**Kick-off: wind-up walking tin robot toy**

A distributor that supplies museum shops and mail-order collectors wants a small clockwork robot in the style of 1950s space toys: silver with red accents, a face, dials on the chest and some trimmings on the head. It is for adults who keep it on a shelf and wind it for visitors. They order 30,000 a year and reopen the price every year. It is a cheap product, so pieces and bench minutes matter more than refinement.

What it must do:

- Walk at least 180 mm and for at least 12 seconds on a smooth table from one full wind.
- Stand unaided on a shelf, and not fall over while it walks.
- Start and stop at the touch of a finger, keeping its wind.
- Have arms that can be posed by hand and stay put.
- Survive a heavy hand on the key: 150 N mm at the end of the wind.
- Keep its head on under a pull of 50 N.

Limits:

- The gift box leaves 105 mm of height, 60 mm of width and 42 mm of depth, with the arms hanging.
- At most 40 g with the key, for the postage band.
- Dry rooms, years on a shelf, no rust showing.
- The distributor stocks spare keys, and ours must match them: square socket 2.2 mm, 5.5 mm deep, in a nose 4.1 mm across and 6.5 mm long.

No repair service is planned.

We have our own presses, toolroom, paint line and assembly benches. Around us are the usual toy-trade suppliers: moulders, die casters, turners, wire and spring makers, headers, platers, printers, electronics assemblers and packers.

---

Heights are from the floor, depths from the seam in the middle of the body, widths from the centre line.

**1. What a step costs**

I reckon with 33 g without the key, the high side of my estimates, or 0.32 N. If the standing foot carries three quarters of that and the crank lifts it with a 1.5 mm throw, the crank needs 0.32 × 0.75 × 1.5 = 0.36 N mm, plus friction. The other hard loads come from hands: 150 N mm on the key and 50 N on the head.

**2. Not falling over on one foot**

Each sole is 15.4 mm wide and the soles stand 3.2 mm apart, so the robot's middle lies 1.6 mm outside the standing foot. It would tip inward at every step.

- *Prongs on the feet that reach past the middle.* A prong can pass the middle by less than 1.6 mm before it meets the other sole, which swings past it. Too little margin.
- *A wire prop behind, with two splayed tips.* One piece steadies the robot sideways and backward. Chosen.

The prop is 1.6 mm spring wire with its tips centred 23 mm out. They stand 1.3 mm above the lower sole, so the foot keeps most of the weight and its grip. The price is a lean of about 3° onto one tip.

**3. Legs that step without knees**

Each leg hangs on a crank pin, and its top slides in a slot 21.15 mm above the crankshaft. The sole is 24.6 mm below the pin, so the foot travels 2 × 1.5 × (1 + 24.6/21.15) = 6.5 mm and lifts 3 mm. The cranks stand half a turn apart, set by square shaft ends.

The leg is 0.3 mm steel with bent flanges. Its 5.4 mm tongue has 0.15 mm of play across its thickness, so it can yaw 0.15/5.4 rad = 1.6°. That moves a toe 0.5 mm, which the gap between the soles allows.

**4. Spring and gears: distance against stall**

The mainspring is 3 × 0.1 mm ribbon. Five turns of the key raise it from 2.3 to 6.2 N mm. I expect about 10 mm of walk per crank turn.

- *Step-up of 3:* 15 crank turns, 150 mm. Too short.
- *Step-up of 6:* 2.3/6 = 0.38 N mm when nearly run down, with almost nothing left for friction.
- *50 teeth on 11, a step-up of 4.5:* 22.7 crank turns, with 0.51 N mm at the end and 1.36 N mm at the start. Chosen.

Fully wound, the ribbon bears 6 × 6.2/(3 × 0.1²) = 1240 MPa. That is high, the price of a small motor. Before release the spring maker must settle the strip's strength and how many windings it lasts.

A second pair, 36 on 8, drives an eight-point star wheel that rocks a brass anchor. The anchor's inertia sets the pace. I expect 83 crank turns a minute, so 22 turns last about 16 s. A fan would need still more speed, hence another gear pair.

The motor's shafts run in plain oiled holes in two 0.3 mm plates, 6.4 mm apart. At these torques, bushes would add pieces for nothing.

**5. Winding, and stopping with the wind kept**

The arbor ends in a 2 mm square for the stock key, inside a 5 mm hole behind the right arm. A disc with two spring pawls lets the arbor turn back past the main gear while winding.

The stop acts on the star wheel. The most torque there is 6.2/20.5 = 0.3 N mm, against 1.36 at the crank. A flat slide runs through the body: push its end at the belly to stop, and the end that then stands out of the back to start. It moves 1.2 mm and clicks at both ends.

The click takes about 3 N and the robot weighs 0.32 N, so a level push sends it sliding or over before the slide moves. Before release, the slide must give way to a rocker, pressed down at one end to stop and at the other to start, so that the table takes the push; what cranks and prop bear of it has to be worked out. The model still has the slide.

**6. A body closed without screws**

Sheet of 0.18 mm holds no thread, so screws would need nuts or bosses at every point. A body wrapped from one strip would need a separate top for the sloping shoulders and collar. Two drawn halves, front and rear, include both. Six tabs, 2 mm wide, pass through slotted lugs and are folded once.

The head is two halves as well. Four hooks, 28.8 mm wide in all, grip the edges of a window in the collar. The same window admits the anvil for the ears' tabs.

The shells are steel DC01, tinned and painted after drawing, so the press cannot mark the finish.

**7. Arms that stay where they are put**

The arms are 0.25 mm plates with brass eyelets at elbow and wrist, rolled tight. One 1.5 mm shaft carries both shoulders. A small spring in each spacer presses with 2.5 N, giving about 0.8 N mm of friction. A level arm needs 0.2.

**8. How the pieces are made**

At 30,000 a year, press tools pay for themselves.

- *Drawn:* body, head and foot shells, ears, shoulder caps. They need corner radii and open mouths.
- *Stamped, some bent:* arms, claws, legs, leg covers, soles, motor frame and cover, main gear, pawl disc, star wheel, anchor, stop slide. Tabs and pillars are bent from the plates themselves.
- *Headed from wire:* crankshaft, anchor pin, spring post, shoulder shaft, spacers.
- *Die-cast zinc:* arbor, escape pinion, cranks, key. Each joins shapes that would otherwise be several pieces. The arbor's drum, the crank hubs and the key's socket have draft.
- *Moulded acetal:* crank pinion and second gear in one.
- *Bent or coiled:* prop, antenna, head coil, mainspring, shoulder springs.
- *Bought:* four eyelets, two M1.6 washers, one E-clip, one rivet.

Motor plates, headed steel pins, star wheel, prop and antenna are zinc plated. Legs are blackened and oiled, and the mainspring is oiled. There are no cables or hoses.

**9. Order of assembly**

1. Rivet the spring's loop; build the arbor, crank, escape and anchor groups.
2. Lay the stop slide, arbor group, post and shafts in the frame; close the cover.
3. Press on both cranks in one stroke.
4. Build each leg on its sole, slide it up into its guide, swing it onto its pin and stake the washer.
5. Close the head, add coil and ears, and hook it to the open front shell.
6. Fix antenna and motor to the rear shell, add the front, fold the tabs and spring in the prop.
7. Rivet each arm with its eyelets. Put the shoulder shaft and a cap on the right arm, and thread the shaft through spacers, springs, body and left arm; fit the E-clip and the other cap.
8. Wind and run every robot.

The prop springs out again, but the body is closed by folded tabs, so a failed motor means a new robot.

**10. Check against the brief**

| Target | Verdict |
|---|---|
| 180 mm and 12 s | To be tested; estimate 220 mm and 16 s on a table |
| Stands, does not fall | To be tested; leans 3° |
| Finger start and stop | Not met: the slide's 3 N pushes the robot away; see 5 |
| Arms hold a pose | To be tested; shoulders estimated at 0.8 against 0.2 N mm |
| 150 N mm on the key | To be tested. Arbor square about 110 MPa at its thin end: 150/(0.208 × 1.89³) |
| Head, 50 N | To be tested; estimate 70 N |
| Height 105 mm | Met, 95 |
| Width 60 mm | Met, 52 over the prop |
| Depth 42 mm | Met, 37 with one toe fully forward |
| 40 g with key | To be tested; estimates run from 30 to 35 g |
| No rust | To be tested; the folds after painting are the weak places |
| Stock keys | Met: our key has their socket, 2.2 mm square and 5.5 mm deep, and their nose, 4.1 × 6.5 mm; the arbor's square is 2 mm, 5.5 mm long, in a 5 mm hole |
| Silver and red, face, dials, head trimmings | Met: silver shells; red ears, shoulder caps, claws and soles; embossed face and chest dials; coil on the head |
| Cheap | Not costed; pieces, tools and bench minutes have to be priced at 30,000 a year |

The trade-off I accept is the lean. The mainspring's stress stays open; see 4. The stop finger, which bends at about 900 MPa, goes with the slide; any spring in the rocker needs its own sum. On rubber the prop drags harder, and the walk may drop to 160 mm.

design.py (build123d, millimetres) builds the pieces and their assembly, and ends with product, the parts list, where each made piece names the folder of its shop programs. Its other words: bodies: what moves as one, the first standing still; joins: how the copies of a body hold; joints: a tree, each at 0 in the pose drawn; holds_by: the pair that keeps a setting, or hand, or load; flexible: thin and springy; stops: copies that meet at the end of a range; loops: pins that close a linkage; couples: gears, screws, belts and cables; followers: pushed along until they touch; springs: their two ends; order: each copy with the way it comes from, and how far; show: about six seconds of the product at work; set: formed after fitting; along: threaded on before the wire is fixed; beside: lies by the product; prop: only held or worked on; pushed: stays until it is moved on; bends: pressed aside as the other moves; in_place: wound, tied or threaded where it sits; yearly: how many are made in a year; spec: the ratings, loads, sizes and flows of such a product; drives: what moves each axis; balances: it walks, flies, swims or balances. Part 1 of 2:

FILE: design.py
"""Wind-up tin robot: tabbed tinplate shells round a clockwork motor that cranks two lifting legs."""
import functools
import math

from build123d import *


# The robot faces -y, its right side is -x, and the seam of the shells is the plane y = 0.
SIDES = (-1, 1)

# Sheet and fits
TIN = 0.18
ARM_T, SOLE_T, PLATE_T = 0.25, 0.25, 0.3  # gauges
TAB_W, TAB_LAP, FOLD_R = 2, 1.2, 0.1
SLOT_PLAY, PIVOT_PLAY, SLIP, PRESS, LEAD_IN = 0.1, 0.1, 0.02, 0.03, 0.15

# Torso: heights, widths, and depths before and behind the seam
HEM_Z, WAIST_Z, CREASE_Z, YOKE_Z, NECK_Z = 12.5, 33, 63, 66.5, 68.4
HEM_W, CHEST_W, YOKE_W = 26.8, 29.8, 19
HEM_FRONT, CHEST_FRONT, YOKE_D = 12, 13.5, 18.8
HEM_BACK, CHEST_BACK = 10.5, 12.5
WAIST_STEP, WAIST_STEP_H = 0.5, 1.2  # the belly lies back under the chest
TORSO_R = 1.5
COLLAR_W, COLLAR_D, COLLAR_R, ROOT_R = 15.8, 16.4, 0.6, 0.3
EMBOSS_H, EMBOSS_SLOPE = 0.5, 45
METER_AT, METER_W, METER_H, METER_R = (-5.3, 54.7), 8, 5.2, 0.8
GAUGE_AT, GAUGE_D, GAUGE_SLOPE = (7.6, 55.4), 5.6, 60
TARGET_Z, TARGET_D, TARGET_RIM = 43.5, 13.4, 1.9
BEAD_ZS, BEAD_L, BEAD_W, BEAD_H = (14.3, 42), 23, 2.6, 0.7  # stiffen the back beside the motor's tabs

# Seam: a tab of the rear shell passes a slotted lug of the front one, and is folded against it
LUG_W, LUG_H, CROWN_LUG_H, LUG_R = 4.6, 1.5, 1, 0.2
SIDE_LUG_ZS, SHOULDER_LUG_X = (16, 50.5), 12.4
TAB_FLARE, LUG_NOTCH = 15, 0.9  # the open tab rides over the front wall

# Head
CHIN_W, BROW_W, HEAD_D, BROW_Z, CROWN, HEAD_R = 18.2, 19.8, 17.8, 88.3, 0.7, 1.3
EYE_X, EYE_Z, EYE_D, EYE_H = 4.7, 81, 5, 0.6
NOSE_Z, NOSE_W, NOSE_H, NOSE_TIP = 76.3, 4.7, 0.7, 0.8
MOUTH_Z, MOUTH_W, MOUTH_H, MOUTH_R = 74.1, 12, 3.8, 0.9
LIPS_W, LIPS_H, LIPS_R, LIPS_DEEP = 9, 1.2, 0.5, 0.35
NECK_HOLE_W, NECK_HOLE_D = 12, 12.4  # a window in the collar and in the head's floor; the anvil for the ears' tabs goes through it
NECK_LAP, NECK_GAP, NECK_SIDE_W = 1.2, 0.6, 3.6  # four hooks of the head grip the four edges of the collar's window
NECK_LIP, NECK_FLARE = 0.5, 30
EAR_Z, EAR_D, EAR_H, EAR_R = 79.2, 8.2, 1.9, 0.8
LOBE_OUT, LOBE_W, LOBE_H, LOBE_R, LOBE_CORNER = 0.45, 2.6, 1, 0.45, 0.5
CAP_TAB_W, CAP_TAB_LAP = 1.6, 0.9
COIL_WIRE, COIL_D, COIL_TURNS, COIL_SPAN, COIL_FAN, COIL_TOP = 0.4, 5, 18, 21, 13, 95
COIL_KINK, COIL_HOOK_Z, COIL_HOOK_L = 0.8, 81.2, 1.6  # the ends hook into the head under the ears

# Arms
SHOULDER_Z, ARM_X, ARM_W, ARM_L = 58, 19, 10.4, 13
SPACER_D, CAP_D, CAP_H, CAP_R = 5.2, 7, 3.2, 2.2
SPACER_L, SPACER_WALL, SPACER_FLOOR = 4, 0.5, 0.6  # hollow
BRAKE_WIRE, BRAKE_D, BRAKE_COILS, BRAKE_SQUEEZE = 0.4, 3.8, 4, 1.5  # a spring in each spacer: 2.5 N, which holds 0.8 N mm against the arm's 0.2
AXLE_D, AXLE_HEAD_D, AXLE_HEAD_H, AXLE_TAIL = 1.5, 3, 0.5, 2
GROOVE_D, GROOVE_W, E_CLIP_D, E_CLIP_T, E_CLIP_GAP = 1.2, 0.35, 3.2, 0.3, 1  # E-clip DIN 6799 1.2 and its groove
CLAW_D, CLAW_DROP, JAW_D, JAW_DROP, CLAW_TIP_R = 13, 4, 5.4, 8.2, 0.3
EYELET_D, EYELET_BORE, EYELET_RIM_D, EYELET_RIM_H, EYELET_R = 2, 1.4, 3.6, 0.55, 0.3
ARM_POSE = {-1: (-6, -30, -30), 1: (-12, -20, -20)}  # right and left: swing of upper arm, forearm and claw

# Prop and antenna
WIRE_D, WIRE_R = 1.6, 2
PROP_TIP, PROP_SLOPES = (23, 4.3), (57, 44)  # the tips stand 1.3 above the lower sole: the foot carries the robot, which leans 3 degrees on one tip
PROP_Z, PROP_BAR_Z, PROP_END, HINGE_OUT, HINGE_D = 36.3, 19, 1.2, 1.1, 3.8  # its ends spring into two eyes of the motor plates
PROP_WEDGE, PROP_PRELOAD = 0.05, (2, -1)  # free, the tips are bent 2 degrees more and the bar's corners 1 less: the ends pinch the eyes with 2.7 N
CATCH_H, CATCH_R, CATCH_BITE = 2, 0.9, 0.55  # the cross bar snaps under a nose of the motor's cover, which holds 40 N mm
CLIP_W, CURL, LANCE_GAP = 3.5, 270, 0.3  # tabs of the back, curled round the antenna
ANTENNA_Z, ANTENNA_SIDE = 74.5, 8.6
ANTENNA_FOOT_Z, ANTENNA_FOOT_L, ANTENNA_SLOT_L, CLIP_ZS = 50, 4.5, 2.8, (54.5, 59.5)

# Motor frame and shafts
MOTOR_W, END_FLOAT = 6.4, 0.15
MOTOR_FRONT, MOTOR_REAR, MOTOR_BOTTOM, MOTOR_TOP, PILLAR_RELIEF = -8.6, 8.8, 14, 47.5, 0.5
PILLAR_W, TOP_PILLAR_Y, BEND_R, COVER_RIM, PLATE_R = 3.4, 6.1, 0.3, 1.4, 0.5
MOUNT_ZS = (17, 45)
WINDOWS = (((-3.4, 35.2), 7.4), ((-4.8, 43.4), 5), ((-4.6, 28), 4), ((5.6, 41.8), 7), ((5.4, 17.6), 4))
SHAFT_D, BEARING_PLAY, JOURNAL_L = 1.2, 0.1, 0.9
CRANK_Z, ARBOR_ANGLE, ESCAPE_ANGLE, ANCHOR_ANGLE, ANCHOR_SPAN = 26.5, 64, 241, -45, 6.2

# Cranks and leg guides
THROW, CRANK_POSE = 1.5, 10
CRANK_D, CRANK_BODY_D, CRANK_SQUARE, CRANK_GRIP = 1.5, 2, 1.2, 1.9  # the shaft's square ends set the cranks half a turn apart
CRANK_HUB_D, CHEEK_D, CHEEK_T, CRANK_FILLET = 2.9, 6.6, 0.8, 0.3
CRANK_PIN_D, STUD_D, STUD_HEAD_D, STUD_HEAD_H = 2.3, 1.6, 2.3, 0.3
WASHER_D, WASHER_BORE, WASHER_T = 4, 1.7, 0.3  # ISO 7089 M1.6
LEG_PLAY = 0.15  # across the leg, on the crank pin and in the guide: it yaws 1.6 degrees, and its toe strays 0.5 where the soles are 3.2 apart
GUIDE_W, GUIDE_RIM, GUIDE_PLAY = 7.6, 1.1, 0.2

# Mainspring, arbor and ratchet
SPRING_T = 0.1
SPRING_W, SPRING_R, SPRING_PITCH, SPRING_HALF_TURNS = 3, 6.5, 0.22, 28
SPRING_PRELOAD = 1080  # degrees that are wound as drawn; five turns more coil it tight on the drum
SPRING_HOOK_R, SPRING_HOOK_L = 0.5, 0.4
LOOP_R, LOOP_ANGLE, LOOP_NECK_R, LOOP_LAP = 1, 45, 1.5, 4  # the outer end is a riveted loop round a post
RIVET_D, RIVET_HOLE, RIVET_HEAD_D, RIVET_HEAD_H = 1, 1.05, 1.75, 0.6
POST_AT, POST_D, POST_COLLAR_D = (0.5, 45), 1.6, 2.3
GUARD_R, GUARD_W, GUARD_H, GUARD_GAP = 6.6, 2.4, 3, 0.5  # a tongue of the frame keeps the opening coil from the crank's pinion
DRUM_D, DRUM_END, DRUM_STEP, DRUM_NOSE_R, FLANGE_D, FLANGE_T, SEAT_D, SEAT_FLATS = 5, 0.05, 1.5, 0.55, 6, 0.6, 4, 3.2
STAKE_D, STAKE_H, NECK_D, JOURNAL_D, TAIL_D = 4.5, 0.25, 3, 2.8, 2
SQUARE, SQUARE_R, SQUARE_FROM, SQUARE_L, DRAFT = 2, 0.2, 7.4, 5.5, 0.6  # the key's square of 2 mm
RATCHET_WINDOWS, RATCHET_WINDOW = 6, (1.9, 1.8)
PAWL_T, PAWL_R, PAWL_W, PAWL_GAP, PAWL_SWEEP, PAWL_ROOT = 0.15, 4.7, 1.2, 0.7, 100, 40
PAWL_TIP, PAWL_DIP, PAWL_BEND_R = 1.1, 20, 0.6

# Gear train, a step-up of 4.5 to the crank and 20.5 to the star wheel
MODULE, PRESSURE_ANGLE, SHIFT, PINION_ADDENDUM, BACKLASH = 0.3, 20, 0.5, 0.7, 0.04
MESH_SET = 0.04  # the bearings lie this much closer than the pitch circles, as the load drives the shafts apart in their play
MAIN_TEETH, CRANK_TEETH, SECOND_TEETH, ESCAPE_TEETH = 50, 11, 36, 8
GEAR_T, PINION_FROM, SECOND_FROM, SECOND_T, HUB_D, HUB_FILLET = 0.4, 0.3, 2, 0.8, 2.8, 0.2

# Governor
STAR_POINTS, STAR_D, STAR_ROOT_D, STAR_TIP_R, STAR_T, STAR_FROM = 8, 7.6, 4.4, 0.2, 0.5, 0.7
STAR_SEAT, STAR_SEAT_R, STAR_STAKE_D, STAR_STAKE_H, STEM_DS = 1.9, 0.4, 2.8, 0.2, (1.7, 1.8)
PALLET_R, PALLET_NOSE, PALLET_HEEL, PALLET_SPAN = 3.5, 0.3, 0.85, 2.5
YOKE_R, YOKE_BAR, ANCHOR_HUB_D, BOB_AT, BOB_D, ANCHOR_T, ANCHOR_FILLET = 5.4, 1.5, 4.2, (2.4, 3.6), 5.6, 1, 0.6
ANCHOR_PIN_D, ANCHOR_COLLAR_D, ANCHOR_COLLAR_T = 1.7, 2.8, 0.8

# Stop slide: its ends stand out of belly and back
STOP_Z, STOP_W, STOP_T, STOP_OUT, STOP_R, STOP_SLOT = 23.5, 5.8, 0.3, 1.4, 0.5, (6.6, 0.8)
STOP_TRAVEL, STOP_EDGE, STOP_BAY, STOP_SPINE, STOP_RAMP = 1.2, -6.1, 12.6, 0.1, 0.5
STOP_LUG_Y, STOP_LUG_L, STOP_LUG_H = -7.6, 1.2, 0.7  # runs in a slot of the motor's cover
LEAF_ROOT, LEAF_L, LEAF_W, LEAF_GAP = -7, 12, 0.9, 0.6  # a spring finger in the slide's edge, 5 N a mm
DETENT_LIFT, DETENT_RAMP, DETENT_R = 0.5, 40, 0.2  # its tooth clicks over a bar of the frame at a push of 3 N
DETENT_BAR, DETENT_HOLE = 0.5, (1.3, 0.9)

# Legs and feet, from the crank pin down
LEG_X, LEG_W, LEG_D, LEG_FLANGE = 6.4, 5.8, 6.6, 2.8
LEG_DROP, SHIN_TOP, LEG_EYE, LEG_NECK, LEG_BLEND = 24.35, 9.5, 4.4, 1, 1
TONGUE_RISE, TONGUE_SPARE, TONGUE_R = 18, 1.5, 0.8  # the leg's top slides and rocks in its guide
COVER_LAP, COVER_R, LEG_TAB_W, ANKLE_R = 0.5, 0.4, 3, 0.5
FOOT_W, TOE, HEEL, WELT_H, FOOT_H, FOOT_R = 14.4, 18, 6.8, 2.4, 5.9, 0.9
INSTEP_W, INSTEP_FRONT, INSTEP_BACK = 9.6, 7, 5.2
SOLE_RIM, SOLE_R, FOOT_TAB_W, FOOT_TAB_YS = 0.5, 1.8, 2.2, (-13, 3.5)
PAD_W, PAD_D, PAD_R, PAD_H = 8, 8.6, 1, 0.5  # keeps the leg's tabs off the floor

# Key
KEY_HOLE_D, KEY_L, KEY_D, KEY_SOCKET, KEY_SOCKET_R, KEY_DRAFT = 5, 20, 4.1, 2.2, 0.3, 1  # the socket takes the arbor's square of 2 mm
KEY_NOSE_L, KEY_STEM_D, KEY_T, KEY_WING_D, KEY_WING_X, KEY_WAIST, KEY_EYE_D = 6.5, 2.8, 0.9, 9, 6.5, 5, 2.6
KEY_AT, KEY_TURN = (20, 41), 160


def polar(radius, angle, centre=(0, 0)):
    return (centre[0] + radius * math.cos(math.radians(angle)), centre[1] + radius * math.sin(math.radians(angle)))


def tan(angle):
    return math.tan(math.radians(angle))


def slope_at(at, first, second):
    """The height at a place on the line through two (place, height) points."""
    return first[1] + (second[1] - first[1]) * (at - first[0]) / (second[0] - first[0])


def side_x(z):
    return slope_at(z, (HEM_Z, HEM_W / 2), (CREASE_Z, CHEST_W / 2))


def cheek_x(z):
    return slope_at(z, (NECK_Z, CHIN_W / 2), (BROW_Z, BROW_W / 2))


def front_y(z):
    """On the belly."""
    return -slope_at(z, (HEM_Z, HEM_FRONT), (WAIST_Z, CHEST_FRONT - WAIST_STEP))


def back_y(z):
    return min(CHEST_BACK, slope_at(z, (HEM_Z, HEM_BACK), (WAIST_Z, CHEST_BACK)))


# Centres of the motor's shafts, as (y, z)
CRANK_AT = (0, CRANK_Z)
GUIDE_AT = (0, MOTOR_TOP + PLATE_T / 2)
ARBOR_AT = polar(MODULE * (MAIN_TEETH + CRANK_TEETH) / 2 - MESH_SET, ARBOR_ANGLE, CRANK_AT)
ESCAPE_AT = polar(MODULE * (SECOND_TEETH + ESCAPE_TEETH) / 2 - MESH_SET, ESCAPE_ANGLE, CRANK_AT)
ANCHOR_AT = polar(ANCHOR_SPAN, ANCHOR_ANGLE, ESCAPE_AT)

# Places across the motor
INNER = MOTOR_W / 2
OUTER = INNER + PLATE_T
THRUST = INNER - END_FLOAT
SPRING_X = (DRUM_END - THRUST) / 2
GEAR_FROM = DRUM_END + FLANGE_T
PAWL_FROM = GEAR_FROM + GEAR_T + BEARING_PLAY
ANCHOR_FROM = STAR_FROM + (STAR_T - ANCHOR_T) / 2
CRANK_X = OUTER + 2 * END_FLOAT
CHEEK_X = LEG_X - LEG_PLAY / 2
WASHER_X = CHEEK_X + PLATE_T + LEG_PLAY
FOOT_X = LEG_X + LEG_W / 2
WIRE_Y = CHEST_BACK + (WIRE_D - PRESS) / 2
BRAKE_L = round(ARM_X - SPACER_FLOOR - side_x(SHOULDER_Z + BRAKE_D / 2), 2)
PROP_AT = (CHEST_BACK + HINGE_OUT, PROP_Z)
PROP_BAR_AT = (back_y(PROP_BAR_Z) + WIRE_D / 2 + SLIP, PROP_BAR_Z)

# The nose that the prop's bar snaps under: its centre as (y, z), and the upper edge of the finger that carries it
CATCH_AT = polar(WIRE_D / 2 + CATCH_R, math.degrees(math.asin(1 - CATCH_BITE / (WIRE_D / 2 + CATCH_R))), PROP_BAR_AT)
CATCH_TOP = PROP_BAR_Z + WIRE_D / 2 + SLOT_PLAY + CATCH_H


def meshed(turn, teeth, other_teeth, line):
    """How a gear stands that meshes, in the direction line, with one whose first tooth stands at turn."""
    return line + 180 + 180 / other_teeth - (turn - line) * teeth / other_teeth


ESCAPE_TURN = ANCHOR_ANGLE
CLUSTER_TURN = meshed(ESCAPE_TURN, ESCAPE_TEETH, SECOND_TEETH, ESCAPE_ANGLE - 180)
MAIN_TURN = meshed(CLUSTER_TURN, CRANK_TEETH, MAIN_TEETH, ARBOR_ANGLE)


def strip(start, heading, moves, thickness):
    """A bent strip seen on edge. A move is a straight length, or (angle to the left, radius of the middle line)."""
    at, way, sides = Vector(*start), Vector(*polar(1, heading)), ([], [])
    for move in moves:
        left = Vector(-way.Y, way.X)
        edges = (at + left * thickness / 2, at - left * thickness / 2)
        if isinstance(move, tuple):
            angle, radius = move
            centre = at + left * math.copysign(radius, angle)
            for side, edge in zip(sides, edges):
                side.append(Edge.make_three_point_arc(*(centre + (edge - centre).rotate(Axis.Z, angle * part) for part in (0, 0.5, 1))))
            at, way = centre + (at - centre).rotate(Axis.Z, angle), way.rotate(Axis.Z, angle)
        else:
            for side, edge in zip(sides, edges):
                side.append(Edge.make_line(edge, edge + way * move))
            at += way * move
    ends = [Edge.make_line(sides[0][k] @ u, sides[1][k] @ u) for k, u in ((0, 0), (-1, 1))]
    return Face(Wire([*sides[0], *sides[1], *ends]))


def unrolled(moves):
    return sum(math.radians(abs(move[0])) * move[1] if isinstance(move, tuple) else move for move in moves)


def tab(thickness, through, folded, lap=TAB_LAP, radius=FOLD_R):
    """A tab that runs along x through a sheet, and is folded toward y against its far face."""
    moves = [through - radius, (90, radius + thickness / 2), lap]
    return strip((0, 0), 0, moves if folded else [unrolled(moves)], thickness)


def tab_plane(root, along, fold):
    return Plane(root, x_dir=along, z_dir=Vector(along).cross(Vector(fold)))


def core(outline, radius):
    """An outline drawn in by the radius that the edges of its solid will get."""
    with BuildSketch() as sketch:
        with BuildLine():
            Polyline(*outline, close=True)
        make_face()
        offset(amount=-radius, kind=Kind.INTERSECTION)
    return sketch.sketch


def mirrored(half):
    return [*half, *((-u, v) for u, v in reversed(half))]


def swell(middle, width, height, inset):
    """Section of an embossed dome or ring, to be turned about y; inset gives the sheet's far side."""
    radius = (width**2 / 4 + height**2) / (2 * height)
    with BuildSketch() as sketch:
        with Locations((middle, height - radius)):
            Circle(radius - inset)
        with Locations((0, -inset)):
            Rectangle(middle + width, 2 * height, align=Align.MIN, mode=Mode.INTERSECT)
    return sketch.sketch


def turned(*profile):
    """Half section of a round piece along z, from (diameter, z) corners."""
    return Face(Wire.make_polygon([(diameter / 2, 0, z) for diameter, z in profile]))


# ---------------------------------------------------------------- shells

def seam_plane(x, z, outward):
    """At a place on the seam: x points out of the shell, y to the rear."""
    return tab_plane((x, 0, z), Vector(outward[0], 0, outward[1]).normalized(), (0, 1, 0))


SHOULDER_LUG_Z = slope_at(SHOULDER_LUG_X, (CHEST_W / 2, CREASE_Z), (YOKE_W / 2, YOKE_Z))
TORSO_SEAMS = [plane for side in SIDES for plane in (
    *(seam_plane(side * side_x(z), z, (side * (CREASE_Z - HEM_Z), (HEM_W - CHEST_W) / 2)) for z in SIDE_LUG_ZS),
    seam_plane(side * SHOULDER_LUG_X, SHOULDER_LUG_Z, (side * (YOKE_Z - CREASE_Z), (CHEST_W - YOKE_W) / 2)))]
CROWN_SEAM = seam_plane(0, BROW_Z + CROWN, (0, 1))


def seam_tab(height, folded):
    moves = [(90, 1.5 * TIN), height - SLOT_PLAY - TIN]
    flare = (TAB_FLARE, 4 * TIN)
    return strip((-TIN / 2, 0), -90, moves if folded else [flare, unrolled(moves) - unrolled([flare])], TIN)


def seam_lug(height):
    with BuildPart() as lug:
        extrude(strip((-TIN / 2, -LUG_R - TIN), 90, [(-90, LUG_R + TIN / 2), height - LUG_R], TIN), LUG_W / 2, both=True)
        fillet(lug.edges().filter_by(Axis.Y).group_by(Axis.X)[-1], height - 2 * LUG_R)
    return lug.part


def seam_cutter(low, high, depth, width):
    return Solid.make_box(high - low, depth, width, Plane((low, -depth, -width / 2)))


def lug_slot(height):
    """What a seam lug has open for its flared tab."""
    return seam_cutter(-TIN - SLOT_PLAY, round(height * tan(TAB_FLARE) + 1.5 * SLOT_PLAY, 2), LUG_NOTCH, TAB_W + 2 * SLOT_PLAY)


@functools.cache
def torso_form(inset=0):
    """The torso as one solid; with inset = TIN, the room in it."""
    below = HEM_Z - 4 * TORSO_R
    front_view = mirrored([(side_x(below), below), (CHEST_W / 2, CREASE_Z), (YOKE_W / 2, YOKE_Z)])
    side_view = [(back_y(below), below), (CHEST_BACK, WAIST_Z), (CHEST_BACK, CREASE_Z), (YOKE_D / 2, YOKE_Z),
                 (-YOKE_D / 2, YOKE_Z), (-CHEST_FRONT, CREASE_Z), (-CHEST_FRONT, WAIST_Z + WAIST_STEP_H),
                 (front_y(WAIST_Z), WAIST_Z), (front_y(below), below)]
    chest, lean = Plane.XZ.offset(CHEST_FRONT - inset), inset * tan(EMBOSS_SLOPE / 2)
    with BuildPart() as torso:
        extrude(Plane.XZ * core(front_view, TORSO_R), CHEST_W, both=True)
        extrude(Plane.YZ * core(side_view, TORSO_R), CHEST_W, both=True, mode=Mode.INTERSECT)
        offset(amount=TORSO_R - inset)
        split(bisect_by=Plane.XY.offset(HEM_Z))
        # Collar
        with BuildSketch(Plane.XY.offset(YOKE_Z - inset)):
            RectangleRounded(COLLAR_W - 2 * inset, COLLAR_D - 2 * inset, COLLAR_R + ROOT_R - inset)
        extrude(amount=NECK_Z - YOKE_Z)
        fillet(torso.faces().sort_by(Axis.Z)[-1].edges(), COLLAR_R - inset)
        fillet(torso.faces().filter_by(Plane.XY).sort_by(Axis.Z)[-2].inner_wires()[0].edges(), ROOT_R + inset)
        # Meter, gauge and the rim of the target
        with BuildSketch(chest), Locations(METER_AT):
            RectangleRounded(METER_W - 2 * lean, METER_H - 2 * lean, METER_R - lean)
        extrude(amount=EMBOSS_H, taper=EMBOSS_SLOPE)
        with BuildSketch(chest), Locations(GAUGE_AT):
            Circle(GAUGE_D / 2 - inset * tan(45 - GAUGE_SLOPE / 2))
        extrude(amount=EMBOSS_H, taper=GAUGE_SLOPE)
        rim = swell((TARGET_D - TARGET_RIM) / 2, TARGET_RIM, EMBOSS_H, inset)
        revolve(tab_plane((0, -CHEST_FRONT, TARGET_Z), (0, 0, -1), (0, -1, 0)) * rim, Axis((0, 0, TARGET_Z), (0, 1, 0)))
        # Beads across the back
        for z in BEAD_ZS:
            back = Plane((0, back_y(z), z), x_dir=(1, 0, 0), z_dir=(0, 1, back_y(z) - back_y(z + 1)))
            with BuildSketch(back.offset(-inset)):
                SlotOverall(BEAD_L - 2 * lean, BEAD_W - 2 * lean)
            extrude(amount=BEAD_H, taper=EMBOSS_SLOPE)
    return torso.part


def make_front_shell(pierced=True):
    with BuildPart() as shell:
        add(torso_form())
        add(torso_form(TIN), mode=Mode.SUBTRACT)
        split(bisect_by=Plane.XZ)
        for seam in TORSO_SEAMS:
            add(seam * seam_cutter(-1, 1, LUG_R + TIN, LUG_W), mode=Mode.SUBTRACT)
            add(seam * seam_lug(LUG_H))
        if pierced:
            for seam in TORSO_SEAMS:
                add(seam * lug_slot(LUG_H), mode=Mode.SUBTRACT)
            with BuildSketch(Plane.XZ), Locations((0, STOP_Z)):
                Rectangle(*STOP_SLOT)
            extrude(amount=CHEST_W, mode=Mode.SUBTRACT)
            with BuildSketch(Plane.YZ), Locations((0, SHOULDER_Z)):
                Circle(AXLE_D / 2 + PIVOT_PLAY / 2)
            extrude(amount=CHEST_W, both=True, mode=Mode.SUBTRACT)
            with BuildSketch(Plane.XY.offset(NECK_Z)):
                Rectangle(NECK_HOLE_W, NECK_HOLE_D)
            extrude(amount=1, both=True, mode=Mode.SUBTRACT)
    return shell.part


CURL_MOVES = [(CURL, (WIRE_D - PRESS + TIN) / 2)]  # closed tight on the wire
# Tabs lanced out of the back: root (x, z), the way that they point before they are curled, width
BACK_TABS = [((0, z), 180 * k, CLIP_W) for k, z in enumerate(CLIP_ZS)]


def back_holes():
    """All that is pierced in the back, seen as (x, z)."""
    with BuildSketch() as holes:
        with Locations((0, STOP_Z)):
            Rectangle(*STOP_SLOT)
        with Locations((0, ANTENNA_FOOT_Z)):
            SlotOverall(ANTENNA_SLOT_L, WIRE_D + SLOT_PLAY, rotation=90)
        with Locations(*((side * (INNER + PLATE_T / 2), z) for side in SIDES for z in MOUNT_ZS)):
            Rectangle(PLATE_T + 2 * SLOT_PLAY, TAB_W + 2 * SLOT_PLAY)
        with Locations(*((side * (INNER + PLATE_T / 2), PROP_Z) for side in SIDES)):
            Rectangle(PLATE_T + 2 * SLOT_PLAY, HINGE_D + 4 * SLOT_PLAY)
        with Locations((INNER + PLATE_T / 2, CATCH_AT[1] - CATCH_R - SLOT_PLAY)):
            Rectangle(PLATE_T + 2 * SLOT_PLAY, CATCH_TOP - CATCH_AT[1] + CATCH_R + 2 * SLOT_PLAY, align=(Align.CENTER, Align.MIN))
        for root, way, width in BACK_TABS:
            with Locations(Location(root, way)):
                Rectangle(unrolled(CURL_MOVES) + LANCE_GAP, width + 2 * LANCE_GAP, align=(Align.MIN, Align.CENTER))
    return holes.sketch


def make_rear_shell(folded=True, pierced=True):
    with BuildPart() as shell:
        add(torso_form())
        add(torso_form(TIN), mode=Mode.SUBTRACT)
        split(bisect_by=Plane.XZ, keep=Keep.BOTTOM)
        for seam in TORSO_SEAMS:
            extrude(seam * seam_tab(LUG_H, folded), TAB_W / 2, both=True)
        if pierced:
            extrude(Plane.XZ * back_holes(), -CHEST_W, dir=(0, -1, 0), mode=Mode.SUBTRACT)
            for (x, z), way, width in BACK_TABS:
                along_x, along_z = polar(1, way)
                plane = tab_plane((x, CHEST_BACK - TIN / 2, z), (along_x, 0, along_z), (0, 1, 0))
                extrude(plane * strip((0, 0), 0, CURL_MOVES if folded else [unrolled(CURL_MOVES)], TIN), width / 2, both=True)
            with BuildSketch(Plane.YZ), Locations((0, SHOULDER_Z)):
                Circle(AXLE_D / 2 + PIVOT_PLAY / 2)
            extrude(amount=CHEST_W, both=True, mode=Mode.SUBTRACT)
            with BuildSketch(Plane.YZ), Locations(ARBOR_AT):
                Circle(KEY_HOLE_D / 2)  # key hole, behind the right arm
            extrude(amount=-CHEST_W, mode=Mode.SUBTRACT)
            with BuildSketch(Plane.XY.offset(NECK_Z)):
                Rectangle(NECK_HOLE_W, NECK_HOLE_D)
            extrude(amount=1, both=True, mode=Mode.SUBTRACT)
    return shell.part


@functools.cache
def head_form(inset=0):
    """The head as one solid; with inset = TIN, the room in it."""
    face = Plane.XZ.offset(HEAD_D / 2 - inset)
    lean = inset * tan(EMBOSS_SLOPE / 2)
    with BuildPart() as head:
        with BuildSketch(Plane.XZ):
            with BuildLine():
                Polyline((-BROW_W / 2, BROW_Z), (-CHIN_W / 2, NECK_Z), (CHIN_W / 2, NECK_Z), (BROW_W / 2, BROW_Z))
                ThreePointArc((BROW_W / 2, BROW_Z), (0, BROW_Z + CROWN), (-BROW_W / 2, BROW_Z))
            make_face()
            offset(amount=-HEAD_R, kind=Kind.INTERSECTION)
        extrude(amount=HEAD_D / 2 - HEAD_R, both=True)
        offset(amount=HEAD_R - inset)
        # Eyes
        for x in (-EYE_X, EYE_X):
            revolve(tab_plane((x, -HEAD_D / 2, EYE_Z), (0, 0, -1), (0, -1, 0)) * swell(0, EYE_D, EYE_H, inset), Axis((x, 0, EYE_Z), (0, 1, 0)))
        # Nose
        with BuildSketch(face):
            Polygon((-NOSE_W / 2, NOSE_Z + lean), (NOSE_W / 2, NOSE_Z + lean), (0, EYE_Z), align=None)
        with BuildSketch(face.offset(NOSE_H)):
            Polygon((-NOSE_TIP / 2, NOSE_Z + lean + NOSE_H), (NOSE_TIP / 2, NOSE_Z + lean + NOSE_H), (0, NOSE_Z + NOSE_H + NOSE_TIP), align=None)
        loft(ruled=True)
        # Mouth, with the groove between the lips
        with BuildSketch(face), Locations((0, MOUTH_Z)):
            RectangleRounded(MOUTH_W - 2 * lean, MOUTH_H - 2 * lean, MOUTH_R - lean)
        extrude(amount=EMBOSS_H, taper=EMBOSS_SLOPE)
        with BuildSketch(face.offset(EMBOSS_H)), Locations((0, MOUTH_Z)):
            RectangleRounded(LIPS_W + 2 * lean, LIPS_H + 2 * lean, LIPS_R + lean)
        extrude(amount=-LIPS_DEEP, taper=EMBOSS_SLOPE, mode=Mode.SUBTRACT)
    return head.part


def neck_hooks(side):
    """Of the half before (-1) or behind (1) the seam: each hook's root as (x, y), the way into the window, and its width."""
    beside = [((edge * NECK_HOLE_W / 2, -(NECK_GAP + NECK_SIDE_W) / 2), 90 + 90 * edge, NECK_SIDE_W) for edge in SIDES]
    return [((0, side * NECK_HOLE_D / 2), -90 * side, NECK_HOLE_W - 2 * NECK_GAP), *(beside if side < 0 else [])]


def neck_moves(side):
    """The face's hooks are folded under the collar of the open front shell. The rear one is hemmed beforehand, and its flared lip leads it on."""
    return [(180, TIN), NECK_LAP] if side < 0 else [(180, TIN), NECK_LAP - NECK_LIP, (-NECK_FLARE, 2 * TIN), NECK_LIP]


def cap_slots(diameter):
    """The two slots that take the tabs of a cap."""
    with BuildSketch() as slots, GridLocations(diameter + 2 * LOBE_OUT + SLOT_PLAY, 0, 2, 1):
        Rectangle(2 * TIN + 3 * SLOT_PLAY, CAP_TAB_W + 2 * SLOT_PLAY)
    return slots.sketch


def head_shell(side, folded, pierced):
    """The half of the head before (-1) or behind (1) the seam."""
    with BuildPart() as shell:
        add(head_form())
        add(head_form(TIN), mode=Mode.SUBTRACT)
        split(bisect_by=Plane.XZ, keep=Keep.TOP if side < 0 else Keep.BOTTOM)
        if side < 0:
            add(CROWN_SEAM * seam_cutter(-1, 1, LUG_R + TIN, LUG_W), mode=Mode.SUBTRACT)
            add(CROWN_SEAM * seam_lug(CROWN_LUG_H))
        else:
            extrude(CROWN_SEAM * seam_tab(CROWN_LUG_H, folded), TAB_W / 2, both=True)
        if pierced:
            if side < 0:
                add(CROWN_SEAM * lug_slot(CROWN_LUG_H), mode=Mode.SUBTRACT)
            with BuildSketch(Plane.YZ):
                with Locations((0, EAR_Z)):
                    add(cap_slots(EAR_D))
                with Locations((0, COIL_HOOK_Z)):
                    Circle(COIL_WIRE / 2 + SLOT_PLAY)
            extrude(amount=BROW_W, both=True, mode=Mode.SUBTRACT)
            with BuildSketch(Plane.XY.offset(NECK_Z)):
                Rectangle(NECK_HOLE_W, NECK_HOLE_D)
            extrude(amount=1, both=True, mode=Mode.SUBTRACT)
            for root, way, width in neck_hooks(side):
                plane = tab_plane((*root, NECK_Z + TIN / 2), (*polar(1, way), 0), (0, 0, -1))
                extrude(plane * strip((0, 0), 0, neck_moves(side) if folded else [unrolled(neck_moves(side))], TIN), width / 2, both=True)
    return shell.part


def make_face_shell(folded=True, pierced=True):
    return head_shell(-1, folded, pierced)


def make_rear_head_shell(folded=True, pierced=True):
    return head_shell(1, folded, pierced)


def cap_form(diameter, height, radius, inset=0):
    """A round cap, mouth on z = 0, with a lobe for each of its tabs."""
    with BuildPart() as cap:
        with BuildSketch():
            RectangleRounded(diameter + 2 * (LOBE_OUT - inset), LOBE_W - 2 * inset, LOBE_CORNER - inset)
        extrude(amount=LOBE_H - inset)
        fillet(cap.faces().sort_by(Axis.Z)[-1].edges(), LOBE_R - inset)
        with BuildSketch(Plane.XZ) as half:
            Rectangle(diameter / 2 - inset, height - inset, align=Align.MIN)
            fillet(half.vertices().sort_by_distance((diameter, height))[0], radius - inset)
        revolve(axis=Axis.Z)
    return cap.part


def tabbed_cap(diameter, height, radius, through, folded):
    with BuildPart() as cap:
        add(cap_form(diameter, height, radius))
        add(cap_form(diameter, height, radius, TIN), mode=Mode.SUBTRACT)
        for side in SIDES:
            plane = tab_plane((side * (diameter / 2 + LOBE_OUT - TIN / 2), 0, 0), (0, 0, -1), (-side, 0, 0))
            extrude(plane * tab(TIN, through, folded, CAP_TAB_LAP), CAP_TAB_W / 2, both=True)
    return cap.part


EAR_NOTCH = COIL_WIRE + 3 * SLOT_PLAY


def make_ear(folded=True, pierced=True):
    with BuildPart() as ear:
        add(tabbed_cap(EAR_D, EAR_H, EAR_R, TIN, folded))
        if pierced:
            with BuildSketch(Plane.XZ):
                Rectangle(EAR_NOTCH, 2 * EAR_NOTCH)  # lets the coil's end in
            extrude(amount=-EAR_D, mode=Mode.SUBTRACT)
    return ear.part


def make_shoulder_cap(folded=True):
    return tabbed_cap(CAP_D, CAP_H, CAP_R, ARM_T, folded)


# ---------------------------------------------------------------- wires

def wire_along(path, diameter):
    with BuildPart() as wire:
        with BuildSketch(Plane(path @ 0, z_dir=path % 0)):
            Circle(diameter / 2)
        sweep(path=path)
    return wire.part


def coil_path():
    """Up the right side of the head, through the arched coil, and down the left side."""
    radius = (COIL_D - COIL_WIRE) / 2
    arch = COIL_SPAN / 2 / math.sin(math.radians(COIL_FAN))
    centre_z = COIL_TOP - COIL_D / 2 - arch

    def spot(fan, out):
        x, z = polar(arch + out, 90 - fan, (0, centre_z))
        return Vector(x, 0, z)

    crests = [spot(COIL_FAN * (k / COIL_TURNS - 1), radius * (-1) ** k) for k in range(COIL_TURNS + 1)]
    hook = Vector(-cheek_x(COIL_HOOK_Z) - COIL_WIRE / 2 - SLIP, 0, COIL_HOOK_Z)
    rise, turn = (crests[0] - hook).normalized(), math.acos(COIL_KINK / (radius + COIL_KINK))
    neck = crests[0] - rise * (radius + (radius + COIL_KINK) * math.sin(turn))
    flank = crests[0] - rise * radius * (1 + math.sin(turn)) + (0, radius * math.cos(turn), 0)
    with BuildLine() as half:
        FilletPolyline(hook + (COIL_HOOK_L, 0, 0), hook, neck, radius=COIL_KINK)
        arc = TangentArc(neck, flank, tangent=rise)
        for crest in crests:
            arc = TangentArc(arc @ 1, crest, tangent=arc % 1)
    return Wire([*half.edges(), *(edge.rotate(Axis.Z, 180) for edge in half.edges())])


def make_head_coil():
    return wire_along(coil_path(), COIL_WIRE)


def prop_corners():
    """Half of the prop, from its end in the hinge out to the tip and back up to the cross bar, which bears on the back."""
    upper, lower = PROP_SLOPES
    tip_x, tip_z = polar(WIRE_R / math.sin(math.radians(upper - lower) / 2), -(upper + lower) / 2, PROP_TIP)
    shoulder = INNER - PROP_WEDGE + WIRE_R * tan(upper / 2)
    bar_y = PROP_BAR_AT[0] - PROP_AT[0]
    return [(INNER - PROP_END, 0, 0), (shoulder, 0, 0), (tip_x, 0, tip_z - PROP_Z), (tip_x - (PROP_BAR_Z - tip_z) / tan(lower), bar_y, PROP_BAR_Z - PROP_Z)]


def prop_path():
    """One springy wire. Swung down, its bar lies between the back and the catch."""
    with BuildLine() as path:
        FilletPolyline(*prop_corners(), *((-x, y, z) for x, y, z in prop_corners()[::-1]), radius=WIRE_R)
    return path.wire()


def make_prop():
    return wire_along(prop_path(), WIRE_D)


def antenna_path():
    """A foot that hooks into the back, the stem, and the diamond."""
    reach = ANTENNA_SIDE / math.sqrt(2)
    end = polar(ANTENNA_SIDE - WIRE_D, -45, (-reach, ANTENNA_Z))
    with BuildLine() as path:
        FilletPolyline((0, -ANTENNA_FOOT_L, ANTENNA_FOOT_Z), (0, 0, ANTENNA_FOOT_Z), (0, 0, ANTENNA_Z - reach), (reach, 0, ANTENNA_Z),
                       (0, 0, ANTENNA_Z + reach), (-reach, 0, ANTENNA_Z), (end[0], 0, end[1]), radius=WIRE_R)
    return path.wire()


def make_antenna():
    return wire_along(antenna_path(), WIRE_D)


# ---------------------------------------------------------------- arms

def arm_plate(top_hole):
    with BuildSketch() as plate:
        with Locations((0, -ARM_L / 2)):
            SlotCenterToCenter(ARM_L, ARM_W, rotation=90)
        Circle((top_hole + PIVOT_PLAY) / 2, mode=Mode.SUBTRACT)
        with Locations((0, -ARM_L)):
            Circle((EYELET_D + PIVOT_PLAY) / 2, mode=Mode.SUBTRACT)
    return plate.sketch


def make_upper_arm():
    with BuildPart() as arm:
        extrude(arm_plate(AXLE_D), ARM_T)
        extrude(cap_slots(CAP_D), ARM_T, mode=Mode.SUBTRACT)
    return arm.part


def make_forearm():
    with BuildPart() as arm:
        extrude(arm_plate(EYELET_D), ARM_T)
    return arm.part


def make_claw():
    with BuildPart() as claw:
        with BuildSketch() as outline:
            with Locations((0, -CLAW_DROP)):
                Circle(CLAW_D / 2)
            with Locations((0, -JAW_DROP)):
                Circle(JAW_D / 2, mode=Mode.SUBTRACT)
            fillet(outline.vertices().group_by(Axis.Y)[0], CLAW_TIP_R)
            Circle((EYELET_D + PIVOT_PLAY) / 2, mode=Mode.SUBTRACT)
        extrude(amount=ARM_T)
    return claw.part


def make_eyelet():
    """A brass eyelet of 2 mm, as rolled over two arm plates."""
    # Its rolled rims are drawn solid
    with BuildPart() as eyelet:
        with BuildSketch(Plane.XZ) as half:
            with Locations((EYELET_BORE / 2, ARM_T)):
                Rectangle((EYELET_RIM_D - EYELET_BORE) / 2, 2 * (ARM_T + EYELET_RIM_H), align=(Align.MIN, Align.CENTER))
            fillet(half.vertices(), EYELET_R)
            with Locations((EYELET_D / 2, 0)):
                Rectangle(EYELET_RIM_D, 2 * ARM_T, align=Align.MIN, mode=Mode.SUBTRACT)
        revolve(axis=Axis.Z)
    return eyelet.part


AXLE_GRIP = ARM_X + ARM_T
GROOVE_X = AXLE_GRIP + E_CLIP_T - GROOVE_W


def make_shoulder_shaft(grooved=True):
    """Its head holds the right arm, and an E-clip the left one."""
    end = GROOVE_X + GROOVE_W + AXLE_TAIL
    with BuildPart() as shaft:
        revolve(turned((0, -AXLE_GRIP - AXLE_HEAD_H), (AXLE_HEAD_D, -AXLE_GRIP - AXLE_HEAD_H), (AXLE_HEAD_D, -AXLE_GRIP), (AXLE_D, -AXLE_GRIP),
                       (AXLE_D, end), (0, end)), Axis.Z)
        chamfer(shaft.faces().sort_by(Axis.Z)[-1].edges(), 2 * LEAD_IN)
        if grooved:
            with BuildSketch(Plane.XY.offset(GROOVE_X)):
                Circle(AXLE_D)
                Circle(GROOVE_D / 2, mode=Mode.SUBTRACT)
            extrude(amount=GROOVE_W, mode=Mode.SUBTRACT)
    return shaft.part


def make_e_clip():
    # The two reliefs between its three lands are left out
    with BuildPart() as clip:
        with BuildSketch():
            Circle(E_CLIP_D / 2)
            Circle(GROOVE_D / 2, mode=Mode.SUBTRACT)
            Rectangle(E_CLIP_GAP, E_CLIP_D, align=(Align.CENTER, Align.MAX), mode=Mode.SUBTRACT)
        extrude(amount=E_CLIP_T)
    return clip.part


def make_shoulder_spacer():
    with BuildPart() as spacer:
        Cylinder(SPACER_D / 2, SPACER_L, align=(Align.CENTER, Align.CENTER, Align.MIN))
        chamfer(spacer.edges().filter_by(GeomType.CIRCLE), LEAD_IN)
        Hole((AXLE_D + PIVOT_PLAY) / 2)
        Hole(SPACER_D / 2 - SPACER_WALL, SPACER_L - SPACER_FLOOR)
    return spacer.part


def make_shoulder_spring():
    with BuildPart() as spring:
        Cylinder(BRAKE_D / 2, BRAKE_L, align=(Align.CENTER, Align.CENTER, Align.MIN))
        Hole(BRAKE_D / 2 - BRAKE_WIRE)
    return spring.part


# ---------------------------------------------------------------- motor: z of each piece lies along the robot's x

PILLAR_OFFSET = (PILLAR_W + STOP_T + SLOT_PLAY) / 2
# Pillars of the frame: the middle of the inner face as (y, z), and the way that faces out. The stop slide runs between the lower pairs.
PILLARS = [((y, STOP_Z + side * PILLAR_OFFSET), way) for y, way in ((MOTOR_FRONT, 180), (MOTOR_REAR, 0)) for side in SIDES]
PILLARS += [((side * TOP_PILLAR_Y, MOTOR_TOP), 90) for side in SIDES]
GUIDE_ROOT = MOTOR_TOP - BEND_R
GUIDE_MOVES = [(90, BEND_R + PLATE_T / 2), LEG_X + PLATE_T + GUIDE_RIM - OUTER - BEND_R]
TONGUE_W = LEG_D - 2 * (PLATE_T + BEND_R)
GUIDE_SLOT = (TONGUE_W + GUIDE_PLAY, PLATE_T + LEG_PLAY)
GUARD_ROOT = polar(-GUARD_R - PLATE_T - BEND_R, ARBOR_ANGLE, ARBOR_AT)
GUARD_MOVES = [(90, BEND_R + PLATE_T / 2), GUARD_H - BEND_R]
DETENT_Y = LEAF_ROOT + LEAF_L


def motor_plate(grow, arbor_hole):
    """A side plate that reaches grow past the pillars' inner faces and bears on the back, with its bearings, windows and the prop's eye."""
    with BuildSketch() as plate:
        Polygon((MOTOR_FRONT - grow, MOTOR_BOTTOM), (back_y(MOTOR_BOTTOM) - TIN, MOTOR_BOTTOM), (CHEST_BACK - TIN, WAIST_Z),
                (CHEST_BACK - TIN, MOTOR_TOP + grow), (MOTOR_FRONT - grow, MOTOR_TOP + grow), align=None)
        fillet([corner for corner in plate.vertices() if corner.Y != WAIST_Z], PLATE_R)
        with Locations(PROP_AT):
            Circle(HINGE_D / 2)
            Rectangle(HINGE_OUT + 2 * TIN, HINGE_D, align=(Align.MAX, Align.CENTER))
            Circle((WIRE_D + PIVOT_PLAY) / 2, mode=Mode.SUBTRACT)
        with Locations(ESCAPE_AT, ANCHOR_AT, POST_AT):
            Circle((SHAFT_D + BEARING_PLAY) / 2, mode=Mode.SUBTRACT)
        with Locations(CRANK_AT):
            Circle((CRANK_D + BEARING_PLAY) / 2, mode=Mode.SUBTRACT)
        with Locations(ARBOR_AT):
            Circle((arbor_hole + BEARING_PLAY) / 2, mode=Mode.SUBTRACT)
        for centre, diameter in WINDOWS:
            with Locations(centre):
                Circle(diameter / 2, mode=Mode.SUBTRACT)
    return plate.sketch


def mount_tab(z, side, folded):
    """A tab of a motor plate that passes through the back."""
    plane = tab_plane((back_y(z - TAB_W / 2) - 2 * TIN, z, side * (INNER + PLATE_T / 2)), (1, 0, 0), (0, 0, -side))
    return plane * tab(PLATE_T, back_y(z + TAB_W / 2) - back_y(z - TAB_W / 2) + 2 * TIN, folded, radius=PLATE_T / 2)


def leg_guide(side):
    """A flange of a motor plate, bent outward, with the slot that holds a leg square."""
    with BuildPart() as guide:
        root = tab_plane((0, GUIDE_ROOT, side * (INNER + PLATE_T / 2)), (0, 1, 0), (0, 0, side))
        extrude(root * strip((0, 0), 0, GUIDE_MOVES, PLATE_T), GUIDE_W / 2, both=True)
        with BuildSketch(Plane.XZ.offset(-GUIDE_AT[1])), Locations((0, side * (LEG_X + PLATE_T / 2))):
            Rectangle(*GUIDE_SLOT)
        extrude(amount=PLATE_T, both=True, mode=Mode.SUBTRACT)
    return guide.part


def make_motor_frame(folded=True):
    with BuildPart() as frame:
        with BuildSketch(Plane.XY.offset(-OUTER)):
            add(motor_plate(-BEND_R, JOURNAL_D))
            with Locations((MOTOR_REAR - BEND_R, STOP_Z)):  # the rear pillars are bent up out of this bay
                Rectangle(CHEST_BACK, 2 * (PILLAR_OFFSET + PILLAR_RELIEF) + PILLAR_W, align=(Align.MIN, Align.CENTER), mode=Mode.SUBTRACT)
            with Locations(Location(GUARD_ROOT, ARBOR_ANGLE)):  # and the spring's guard out of this window
                Rectangle(unrolled(GUARD_MOVES) + GUARD_GAP, GUARD_W + 2 * GUARD_GAP, align=(Align.MIN, Align.CENTER), mode=Mode.SUBTRACT)
            with Locations((DETENT_Y + STOP_TRAVEL / 2, STOP_Z)), GridLocations(DETENT_BAR + DETENT_HOLE[0], 0, 2, 1):
                Rectangle(*DETENT_HOLE, mode=Mode.SUBTRACT)
        extrude(amount=PLATE_T)
        guard = tab_plane((*GUARD_ROOT, -INNER - PLATE_T / 2), (*polar(1, ARBOR_ANGLE), 0), (0, 0, 1))
        extrude(guard * strip((0, 0), 0, GUARD_MOVES, PLATE_T), GUARD_W / 2, both=True)
        add(leg_guide(-1))
        for middle, way in PILLARS:
            out = (*polar(1, way), 0)
            foot = tab_plane((*polar(-BEND_R, way, middle), -INNER - PLATE_T / 2), out, (0, 0, 1))
            extrude(foot * strip((0, 0), 0, [(90, BEND_R + PLATE_T / 2), MOTOR_W - BEND_R], PLATE_T), PILLAR_W / 2, both=True)
            top = tab_plane((*polar(PLATE_T / 2, way, middle), INNER), (0, 0, 1), -Vector(out))
            extrude(top * tab(PLATE_T, PLATE_T, folded, radius=PLATE_T / 2), TAB_W / 2, both=True)
        for z in MOUNT_ZS:
            extrude(mount_tab(z, -1, folded), TAB_W / 2, both=True)
    return frame.part


def make_motor_cover(folded=True):
    with BuildPart() as cover:
        with BuildSketch(Plane.XY.offset(INNER)):
            add(motor_plate(COVER_RIM, TAIL_D))
            with Locations(*(Location(polar(PLATE_T / 2, way, middle), way) for middle, way in PILLARS)):
                Rectangle(PLATE_T + SLOT_PLAY, TAB_W + SLOT_PLAY, mode=Mode.SUBTRACT)
            with Locations((STOP_LUG_Y + STOP_TRAVEL / 2, STOP_Z)):
                Rectangle(STOP_LUG_L + STOP_TRAVEL, STOP_T + 2 * SLOT_PLAY, mode=Mode.SUBTRACT)
            with Locations((0, GUIDE_ROOT)):  # the leg's guide is bent out of this bay
                Rectangle(GUIDE_W + 2 * PILLAR_RELIEF, 2 * COVER_RIM, align=(Align.CENTER, Align.MIN), mode=Mode.SUBTRACT)
            # Catch for the prop
            with Locations((CATCH_AT[0], CATCH_TOP)):
                Rectangle(CATCH_AT[0] - MOTOR_REAR - COVER_RIM, CATCH_H, align=Align.MAX)
            with Locations((CATCH_AT[0], (CATCH_TOP + CATCH_AT[1] - CATCH_R) / 2)):
                SlotOverall(CATCH_TOP - CATCH_AT[1] + CATCH_R, 2 * CATCH_R, rotation=90)
        extrude(amount=PLATE_T)
        add(leg_guide(1))
        for z in MOUNT_ZS:
            extrude(mount_tab(z, 1, folded), TAB_W / 2, both=True)
    return cover.part


def gear_outline(teeth, shift):
    """Involute teeth, the first on +x. The pinions' tips are cut down, so that they keep a land."""
    pitch = MODULE * teeth / 2
    base = pitch * math.cos(math.radians(PRESSURE_ANGLE))
    root, tip = pitch + MODULE * (shift - 1.25), pitch + MODULE * (shift + (PINION_ADDENDUM if shift > 0 else 1))

    def half_angle(radius):
        roll = math.acos(base / max(radius, base))
        thick = MODULE * (math.pi / 2 + 2 * shift * tan(PRESSURE_ANGLE)) - BACKLASH
        return math.degrees(thick / (2 * pitch) + tan(PRESSURE_ANGLE) - math.radians(PRESSURE_ANGLE) - math.tan(roll) + roll)

    edges, step = [], 360 / teeth
    foot = root + MODULE / 5
    flank = [foot, (max(foot, base) + tip) / 2, tip]
    for k in range(teeth):
        rising, falling = ([polar(radius, k * step + side * half_angle(radius)) for radius in flank] for side in SIDES)
        edges += [Edge.make_three_point_arc(*rising), Edge.make_line(rising[-1], falling[-1]), Edge.make_three_point_arc(*falling[::-1]),
                  Edge.make_three_point_arc(falling[0], polar(root, (k + 0.5) * step), polar(foot, (k + 1) * step - half_angle(foot)))]
    return Face(Wire(edges))


PAWL_REACH = (PAWL_BEND_R + PAWL_T) * math.sin(math.radians(PAWL_DIP)) + PAWL_TIP * math.cos(math.radians(PAWL_DIP))


def make_main_gear():
    with BuildPart() as gear:
        with BuildSketch():
            add(gear_outline(MAIN_TEETH, -SHIFT))
            Circle((SEAT_D + BEARING_PLAY) / 2, mode=Mode.SUBTRACT)
            with PolarLocations(PAWL_R, RATCHET_WINDOWS), Locations((0, -PAWL_REACH)):
                Rectangle(*RATCHET_WINDOW, align=(Align.CENTER, Align.MIN), mode=Mode.SUBTRACT)
        extrude(amount=GEAR_T)
    return gear.part

def keyed_seat(play=0):
    with BuildSketch() as seat:
        Circle((SEAT_D + play) / 2)
        Rectangle(2 * SEAT_D, SEAT_FLATS + play, mode=Mode.INTERSECT)
    return seat.sketch


def pawl_disc_outline():
    """The flat part of the disc: a hub and two curved spring arms."""
    with BuildSketch() as disc:
        Circle(PAWL_R - PAWL_W / 2 - PAWL_GAP)
        for start in (0, 180):
            add(strip(polar(PAWL_R, start), start + 90, [(PAWL_SWEEP, PAWL_R)], PAWL_W))
            root = PAWL_R - PAWL_GAP
            add(strip(polar(root, start + PAWL_SWEEP), start + PAWL_SWEEP + 90, [(PAWL_ROOT, root)], PAWL_W + 2 * PAWL_GAP))
        add(keyed_seat(2 * SLIP), mode=Mode.SUBTRACT)
    return disc.sketch


def make_pawl_disc():
    with BuildPart() as disc:
        extrude(pawl_disc_outline(), PAWL_T, dir=(0, 0, 1))
        for side in SIDES:
            plane = tab_plane((side * PAWL_R, 0, PAWL_T / 2), (0, -side, 0), (0, 0, -1))
            extrude(plane * strip((0, 0), 0, [(PAWL_DIP, PAWL_BEND_R + PAWL_T / 2), PAWL_TIP], PAWL_T), PAWL_W / 2, both=True)
    return disc.part


# The strand that runs from the loop to the coil: its length, and the direction from the arbor to where it meets the coil
POST = Vector(*POST_AT) - Vector(*ARBOR_AT)
STRAND_L = math.sqrt(POST.length**2 - (SPRING_R - LOOP_R) ** 2)
STRAND_LEAVE = math.degrees(math.atan2(POST.Y, POST.X) + math.acos((SPRING_R - LOOP_R) / POST.length))
LAP_GAP = SPRING_T + SLIP
LOOP_SIDE = (LOOP_R - LAP_GAP - LOOP_NECK_R + polar(LOOP_R + LOOP_NECK_R, LOOP_ANGLE)[0]) / math.sin(math.radians(LOOP_ANGLE))
LOOP_L = polar(LOOP_R + LOOP_NECK_R, LOOP_ANGLE)[1] + polar(LOOP_SIDE, LOOP_ANGLE)[0]
LOOP_MOVES = [LOOP_LAP, (-LOOP_ANGLE, LOOP_NECK_R), LOOP_SIDE, (LOOP_ANGLE, LOOP_R), (180, LOOP_R)]


def on_strand(along, inward):
    """A place seen from the arbor, measured from where the strand leaves the loop."""
    return polar(along, STRAND_LEAVE + 90, polar(LOOP_R - inward, STRAND_LEAVE, (POST.X, POST.Y)))


RIVET_PLANE = Plane((*on_strand(LOOP_L + LOOP_LAP / 2, -SPRING_T / 2), 0), x_dir=(0, 0, 1), z_dir=(*polar(1, STRAND_LEAVE), 0))


def spring_run():
    """The mainspring as it lies run down: start, heading and moves, from the lap of its loop to the hook on the drum."""
    drum = (DRUM_D + SPRING_T) / 2 + SLIP
    radii = [SPRING_R - k * SPRING_PITCH / 2 for k in range(SPRING_HALF_TURNS + 1)]
    radii += [radii[-1] + (drum - radii[-1]) * k / 3 for k in (1, 2, 3)]
    coils = [(180, (outer + inner) / 2) for outer, inner in zip(radii, radii[1:])]
    wrap = (MAIN_TURN - STRAND_LEAVE - 180 * len(coils)) % 180
    moves = [*LOOP_MOVES, STRAND_L, *coils, (wrap, drum), (90, SPRING_HOOK_R + SPRING_T / 2), SPRING_HOOK_L]
    return on_strand(LOOP_L + LOOP_LAP, LAP_GAP), STRAND_LEAVE - 90, moves, STRAND_LEAVE + 180 * len(coils) + wrap


ARBOR_TURN = spring_run()[3]


def make_mainspring():
    with BuildPart() as spring:
        extrude(strip(*spring_run()[:3], SPRING_T), SPRING_W / 2, both=True)
        with BuildSketch(RIVET_PLANE):
            Circle(RIVET_HOLE / 2)
        extrude(amount=3 * SPRING_T, both=True, mode=Mode.SUBTRACT)
    return spring.part


def make_spring_rivet():
    """A solid rivet of 1 mm, as set through the two layers of the loop."""
    grip = SPRING_T + LAP_GAP
    with BuildPart() as rivet:
        with BuildSketch(Plane.XZ):
            with BuildLine():
                for face, way in ((0, 1), (-grip, -1)):
                    RadiusArc((0, face + way * RIVET_HEAD_H), (RIVET_HEAD_D / 2, face), way * (RIVET_HEAD_D**2 / 4 + RIVET_HEAD_H**2) / (2 * RIVET_HEAD_H))
                Polyline((RIVET_HEAD_D / 2, 0), (RIVET_D / 2, 0), (RIVET_D / 2, -grip), (RIVET_HEAD_D / 2, -grip))
                Line((0, RIVET_HEAD_H), (0, -grip - RIVET_HEAD_H))
            make_face()
        revolve(axis=Axis.Z)
    return rivet.part


def pivot(diameter, side):
    """Corners of a shaft's end, from its shoulder at a motor plate to the axis."""
    end = THRUST + JOURNAL_L
    return [(diameter, side * THRUST), (diameter, side * (end - LEAD_IN)), (diameter - 2 * LEAD_IN, side * end), (0, side * end)]


def make_spring_post():
    """Stands between the plates. Its shoulder keeps the spring's loop from the main gear."""
    with BuildPart() as post:
        revolve(turned(*pivot(SHAFT_D, -1)[::-1], (POST_D, -THRUST), (POST_D, DRUM_END), (POST_COLLAR_D, DRUM_END), (POST_COLLAR_D, THRUST),
                       *pivot(SHAFT_D, 1)), Axis.Z)
    return post.part


def make_winding_arbor(staked=True):
    disc_top = PAWL_FROM + PAWL_T
    with BuildPart() as arbor:
        revolve(turned((0, DRUM_END), (FLANGE_D, DRUM_END), (FLANGE_D, GEAR_FROM), (SEAT_D, GEAR_FROM), (SEAT_D, PAWL_FROM), (NECK_D, PAWL_FROM),
                       (NECK_D, THRUST), *pivot(TAIL_D, 1)), Axis.Z)
        # Drum, with the step that the spring hooks over
        with BuildSketch(Plane.XY.offset(DRUM_END)) as drum:
            Circle(DRUM_D / 2)
            with Locations((DRUM_STEP, SPRING_HOOK_R)):
                Rectangle(DRUM_D, DRUM_D, align=Align.MIN, mode=Mode.SUBTRACT)
            fillet(drum.vertices().sort_by_distance((DRUM_D / 2, SPRING_HOOK_R))[0], DRUM_NOSE_R)
        extrude(amount=-THRUST - DRUM_END, taper=DRAFT)
        # Journal and square
        with BuildSketch(Plane.XY.offset(-THRUST)):
            Circle(JOURNAL_D / 2)
        extrude(amount=THRUST - SQUARE_FROM, taper=DRAFT)
        with BuildSketch(Plane.XY.offset(-SQUARE_FROM)):
            RectangleRounded(SQUARE, SQUARE, SQUARE_R)
        extrude(amount=-SQUARE_L, taper=DRAFT)
        # Seat of the pawl disc, and the rim that is staked over it
        stock = STAKE_H * (STAKE_D**2 - NECK_D**2) / (keyed_seat().area * 4 / math.pi - NECK_D**2)
        extrude(Plane.XY.offset(PAWL_FROM) * keyed_seat(), PAWL_T + (0 if staked else stock))
        if staked:
            with BuildSketch(Plane.XY.offset(disc_top)):
                Circle(STAKE_D / 2)
            extrude(amount=STAKE_H)
    return arbor.part


def make_crankshaft(squared=True):
    """Its body bears on the frame and is the gear's shoulder. Each end bottoms in a crank."""
    end = CRANK_X + CRANK_GRIP
    with BuildPart() as shaft:
        revolve(turned((0, -end), (CRANK_D, -end), (CRANK_D, -THRUST), (CRANK_BODY_D, -THRUST), (CRANK_BODY_D, PINION_FROM), (CRANK_D, PINION_FROM),
                       (CRANK_D, end), (0, end)), Axis.Z)
        chamfer(shaft.faces().sort_by(Axis.Z)[0].edges() + shaft.faces().sort_by(Axis.Z)[-1].edges(), 2 * LEAD_IN)
        for side in SIDES if squared else ():
            with BuildSketch(Plane.XY.offset(side * CRANK_X)):
                Circle(CRANK_D)
                Rectangle(CRANK_SQUARE, CRANK_SQUARE, mode=Mode.SUBTRACT)
            extrude(amount=side * CRANK_GRIP, mode=Mode.SUBTRACT)
    return shaft.part
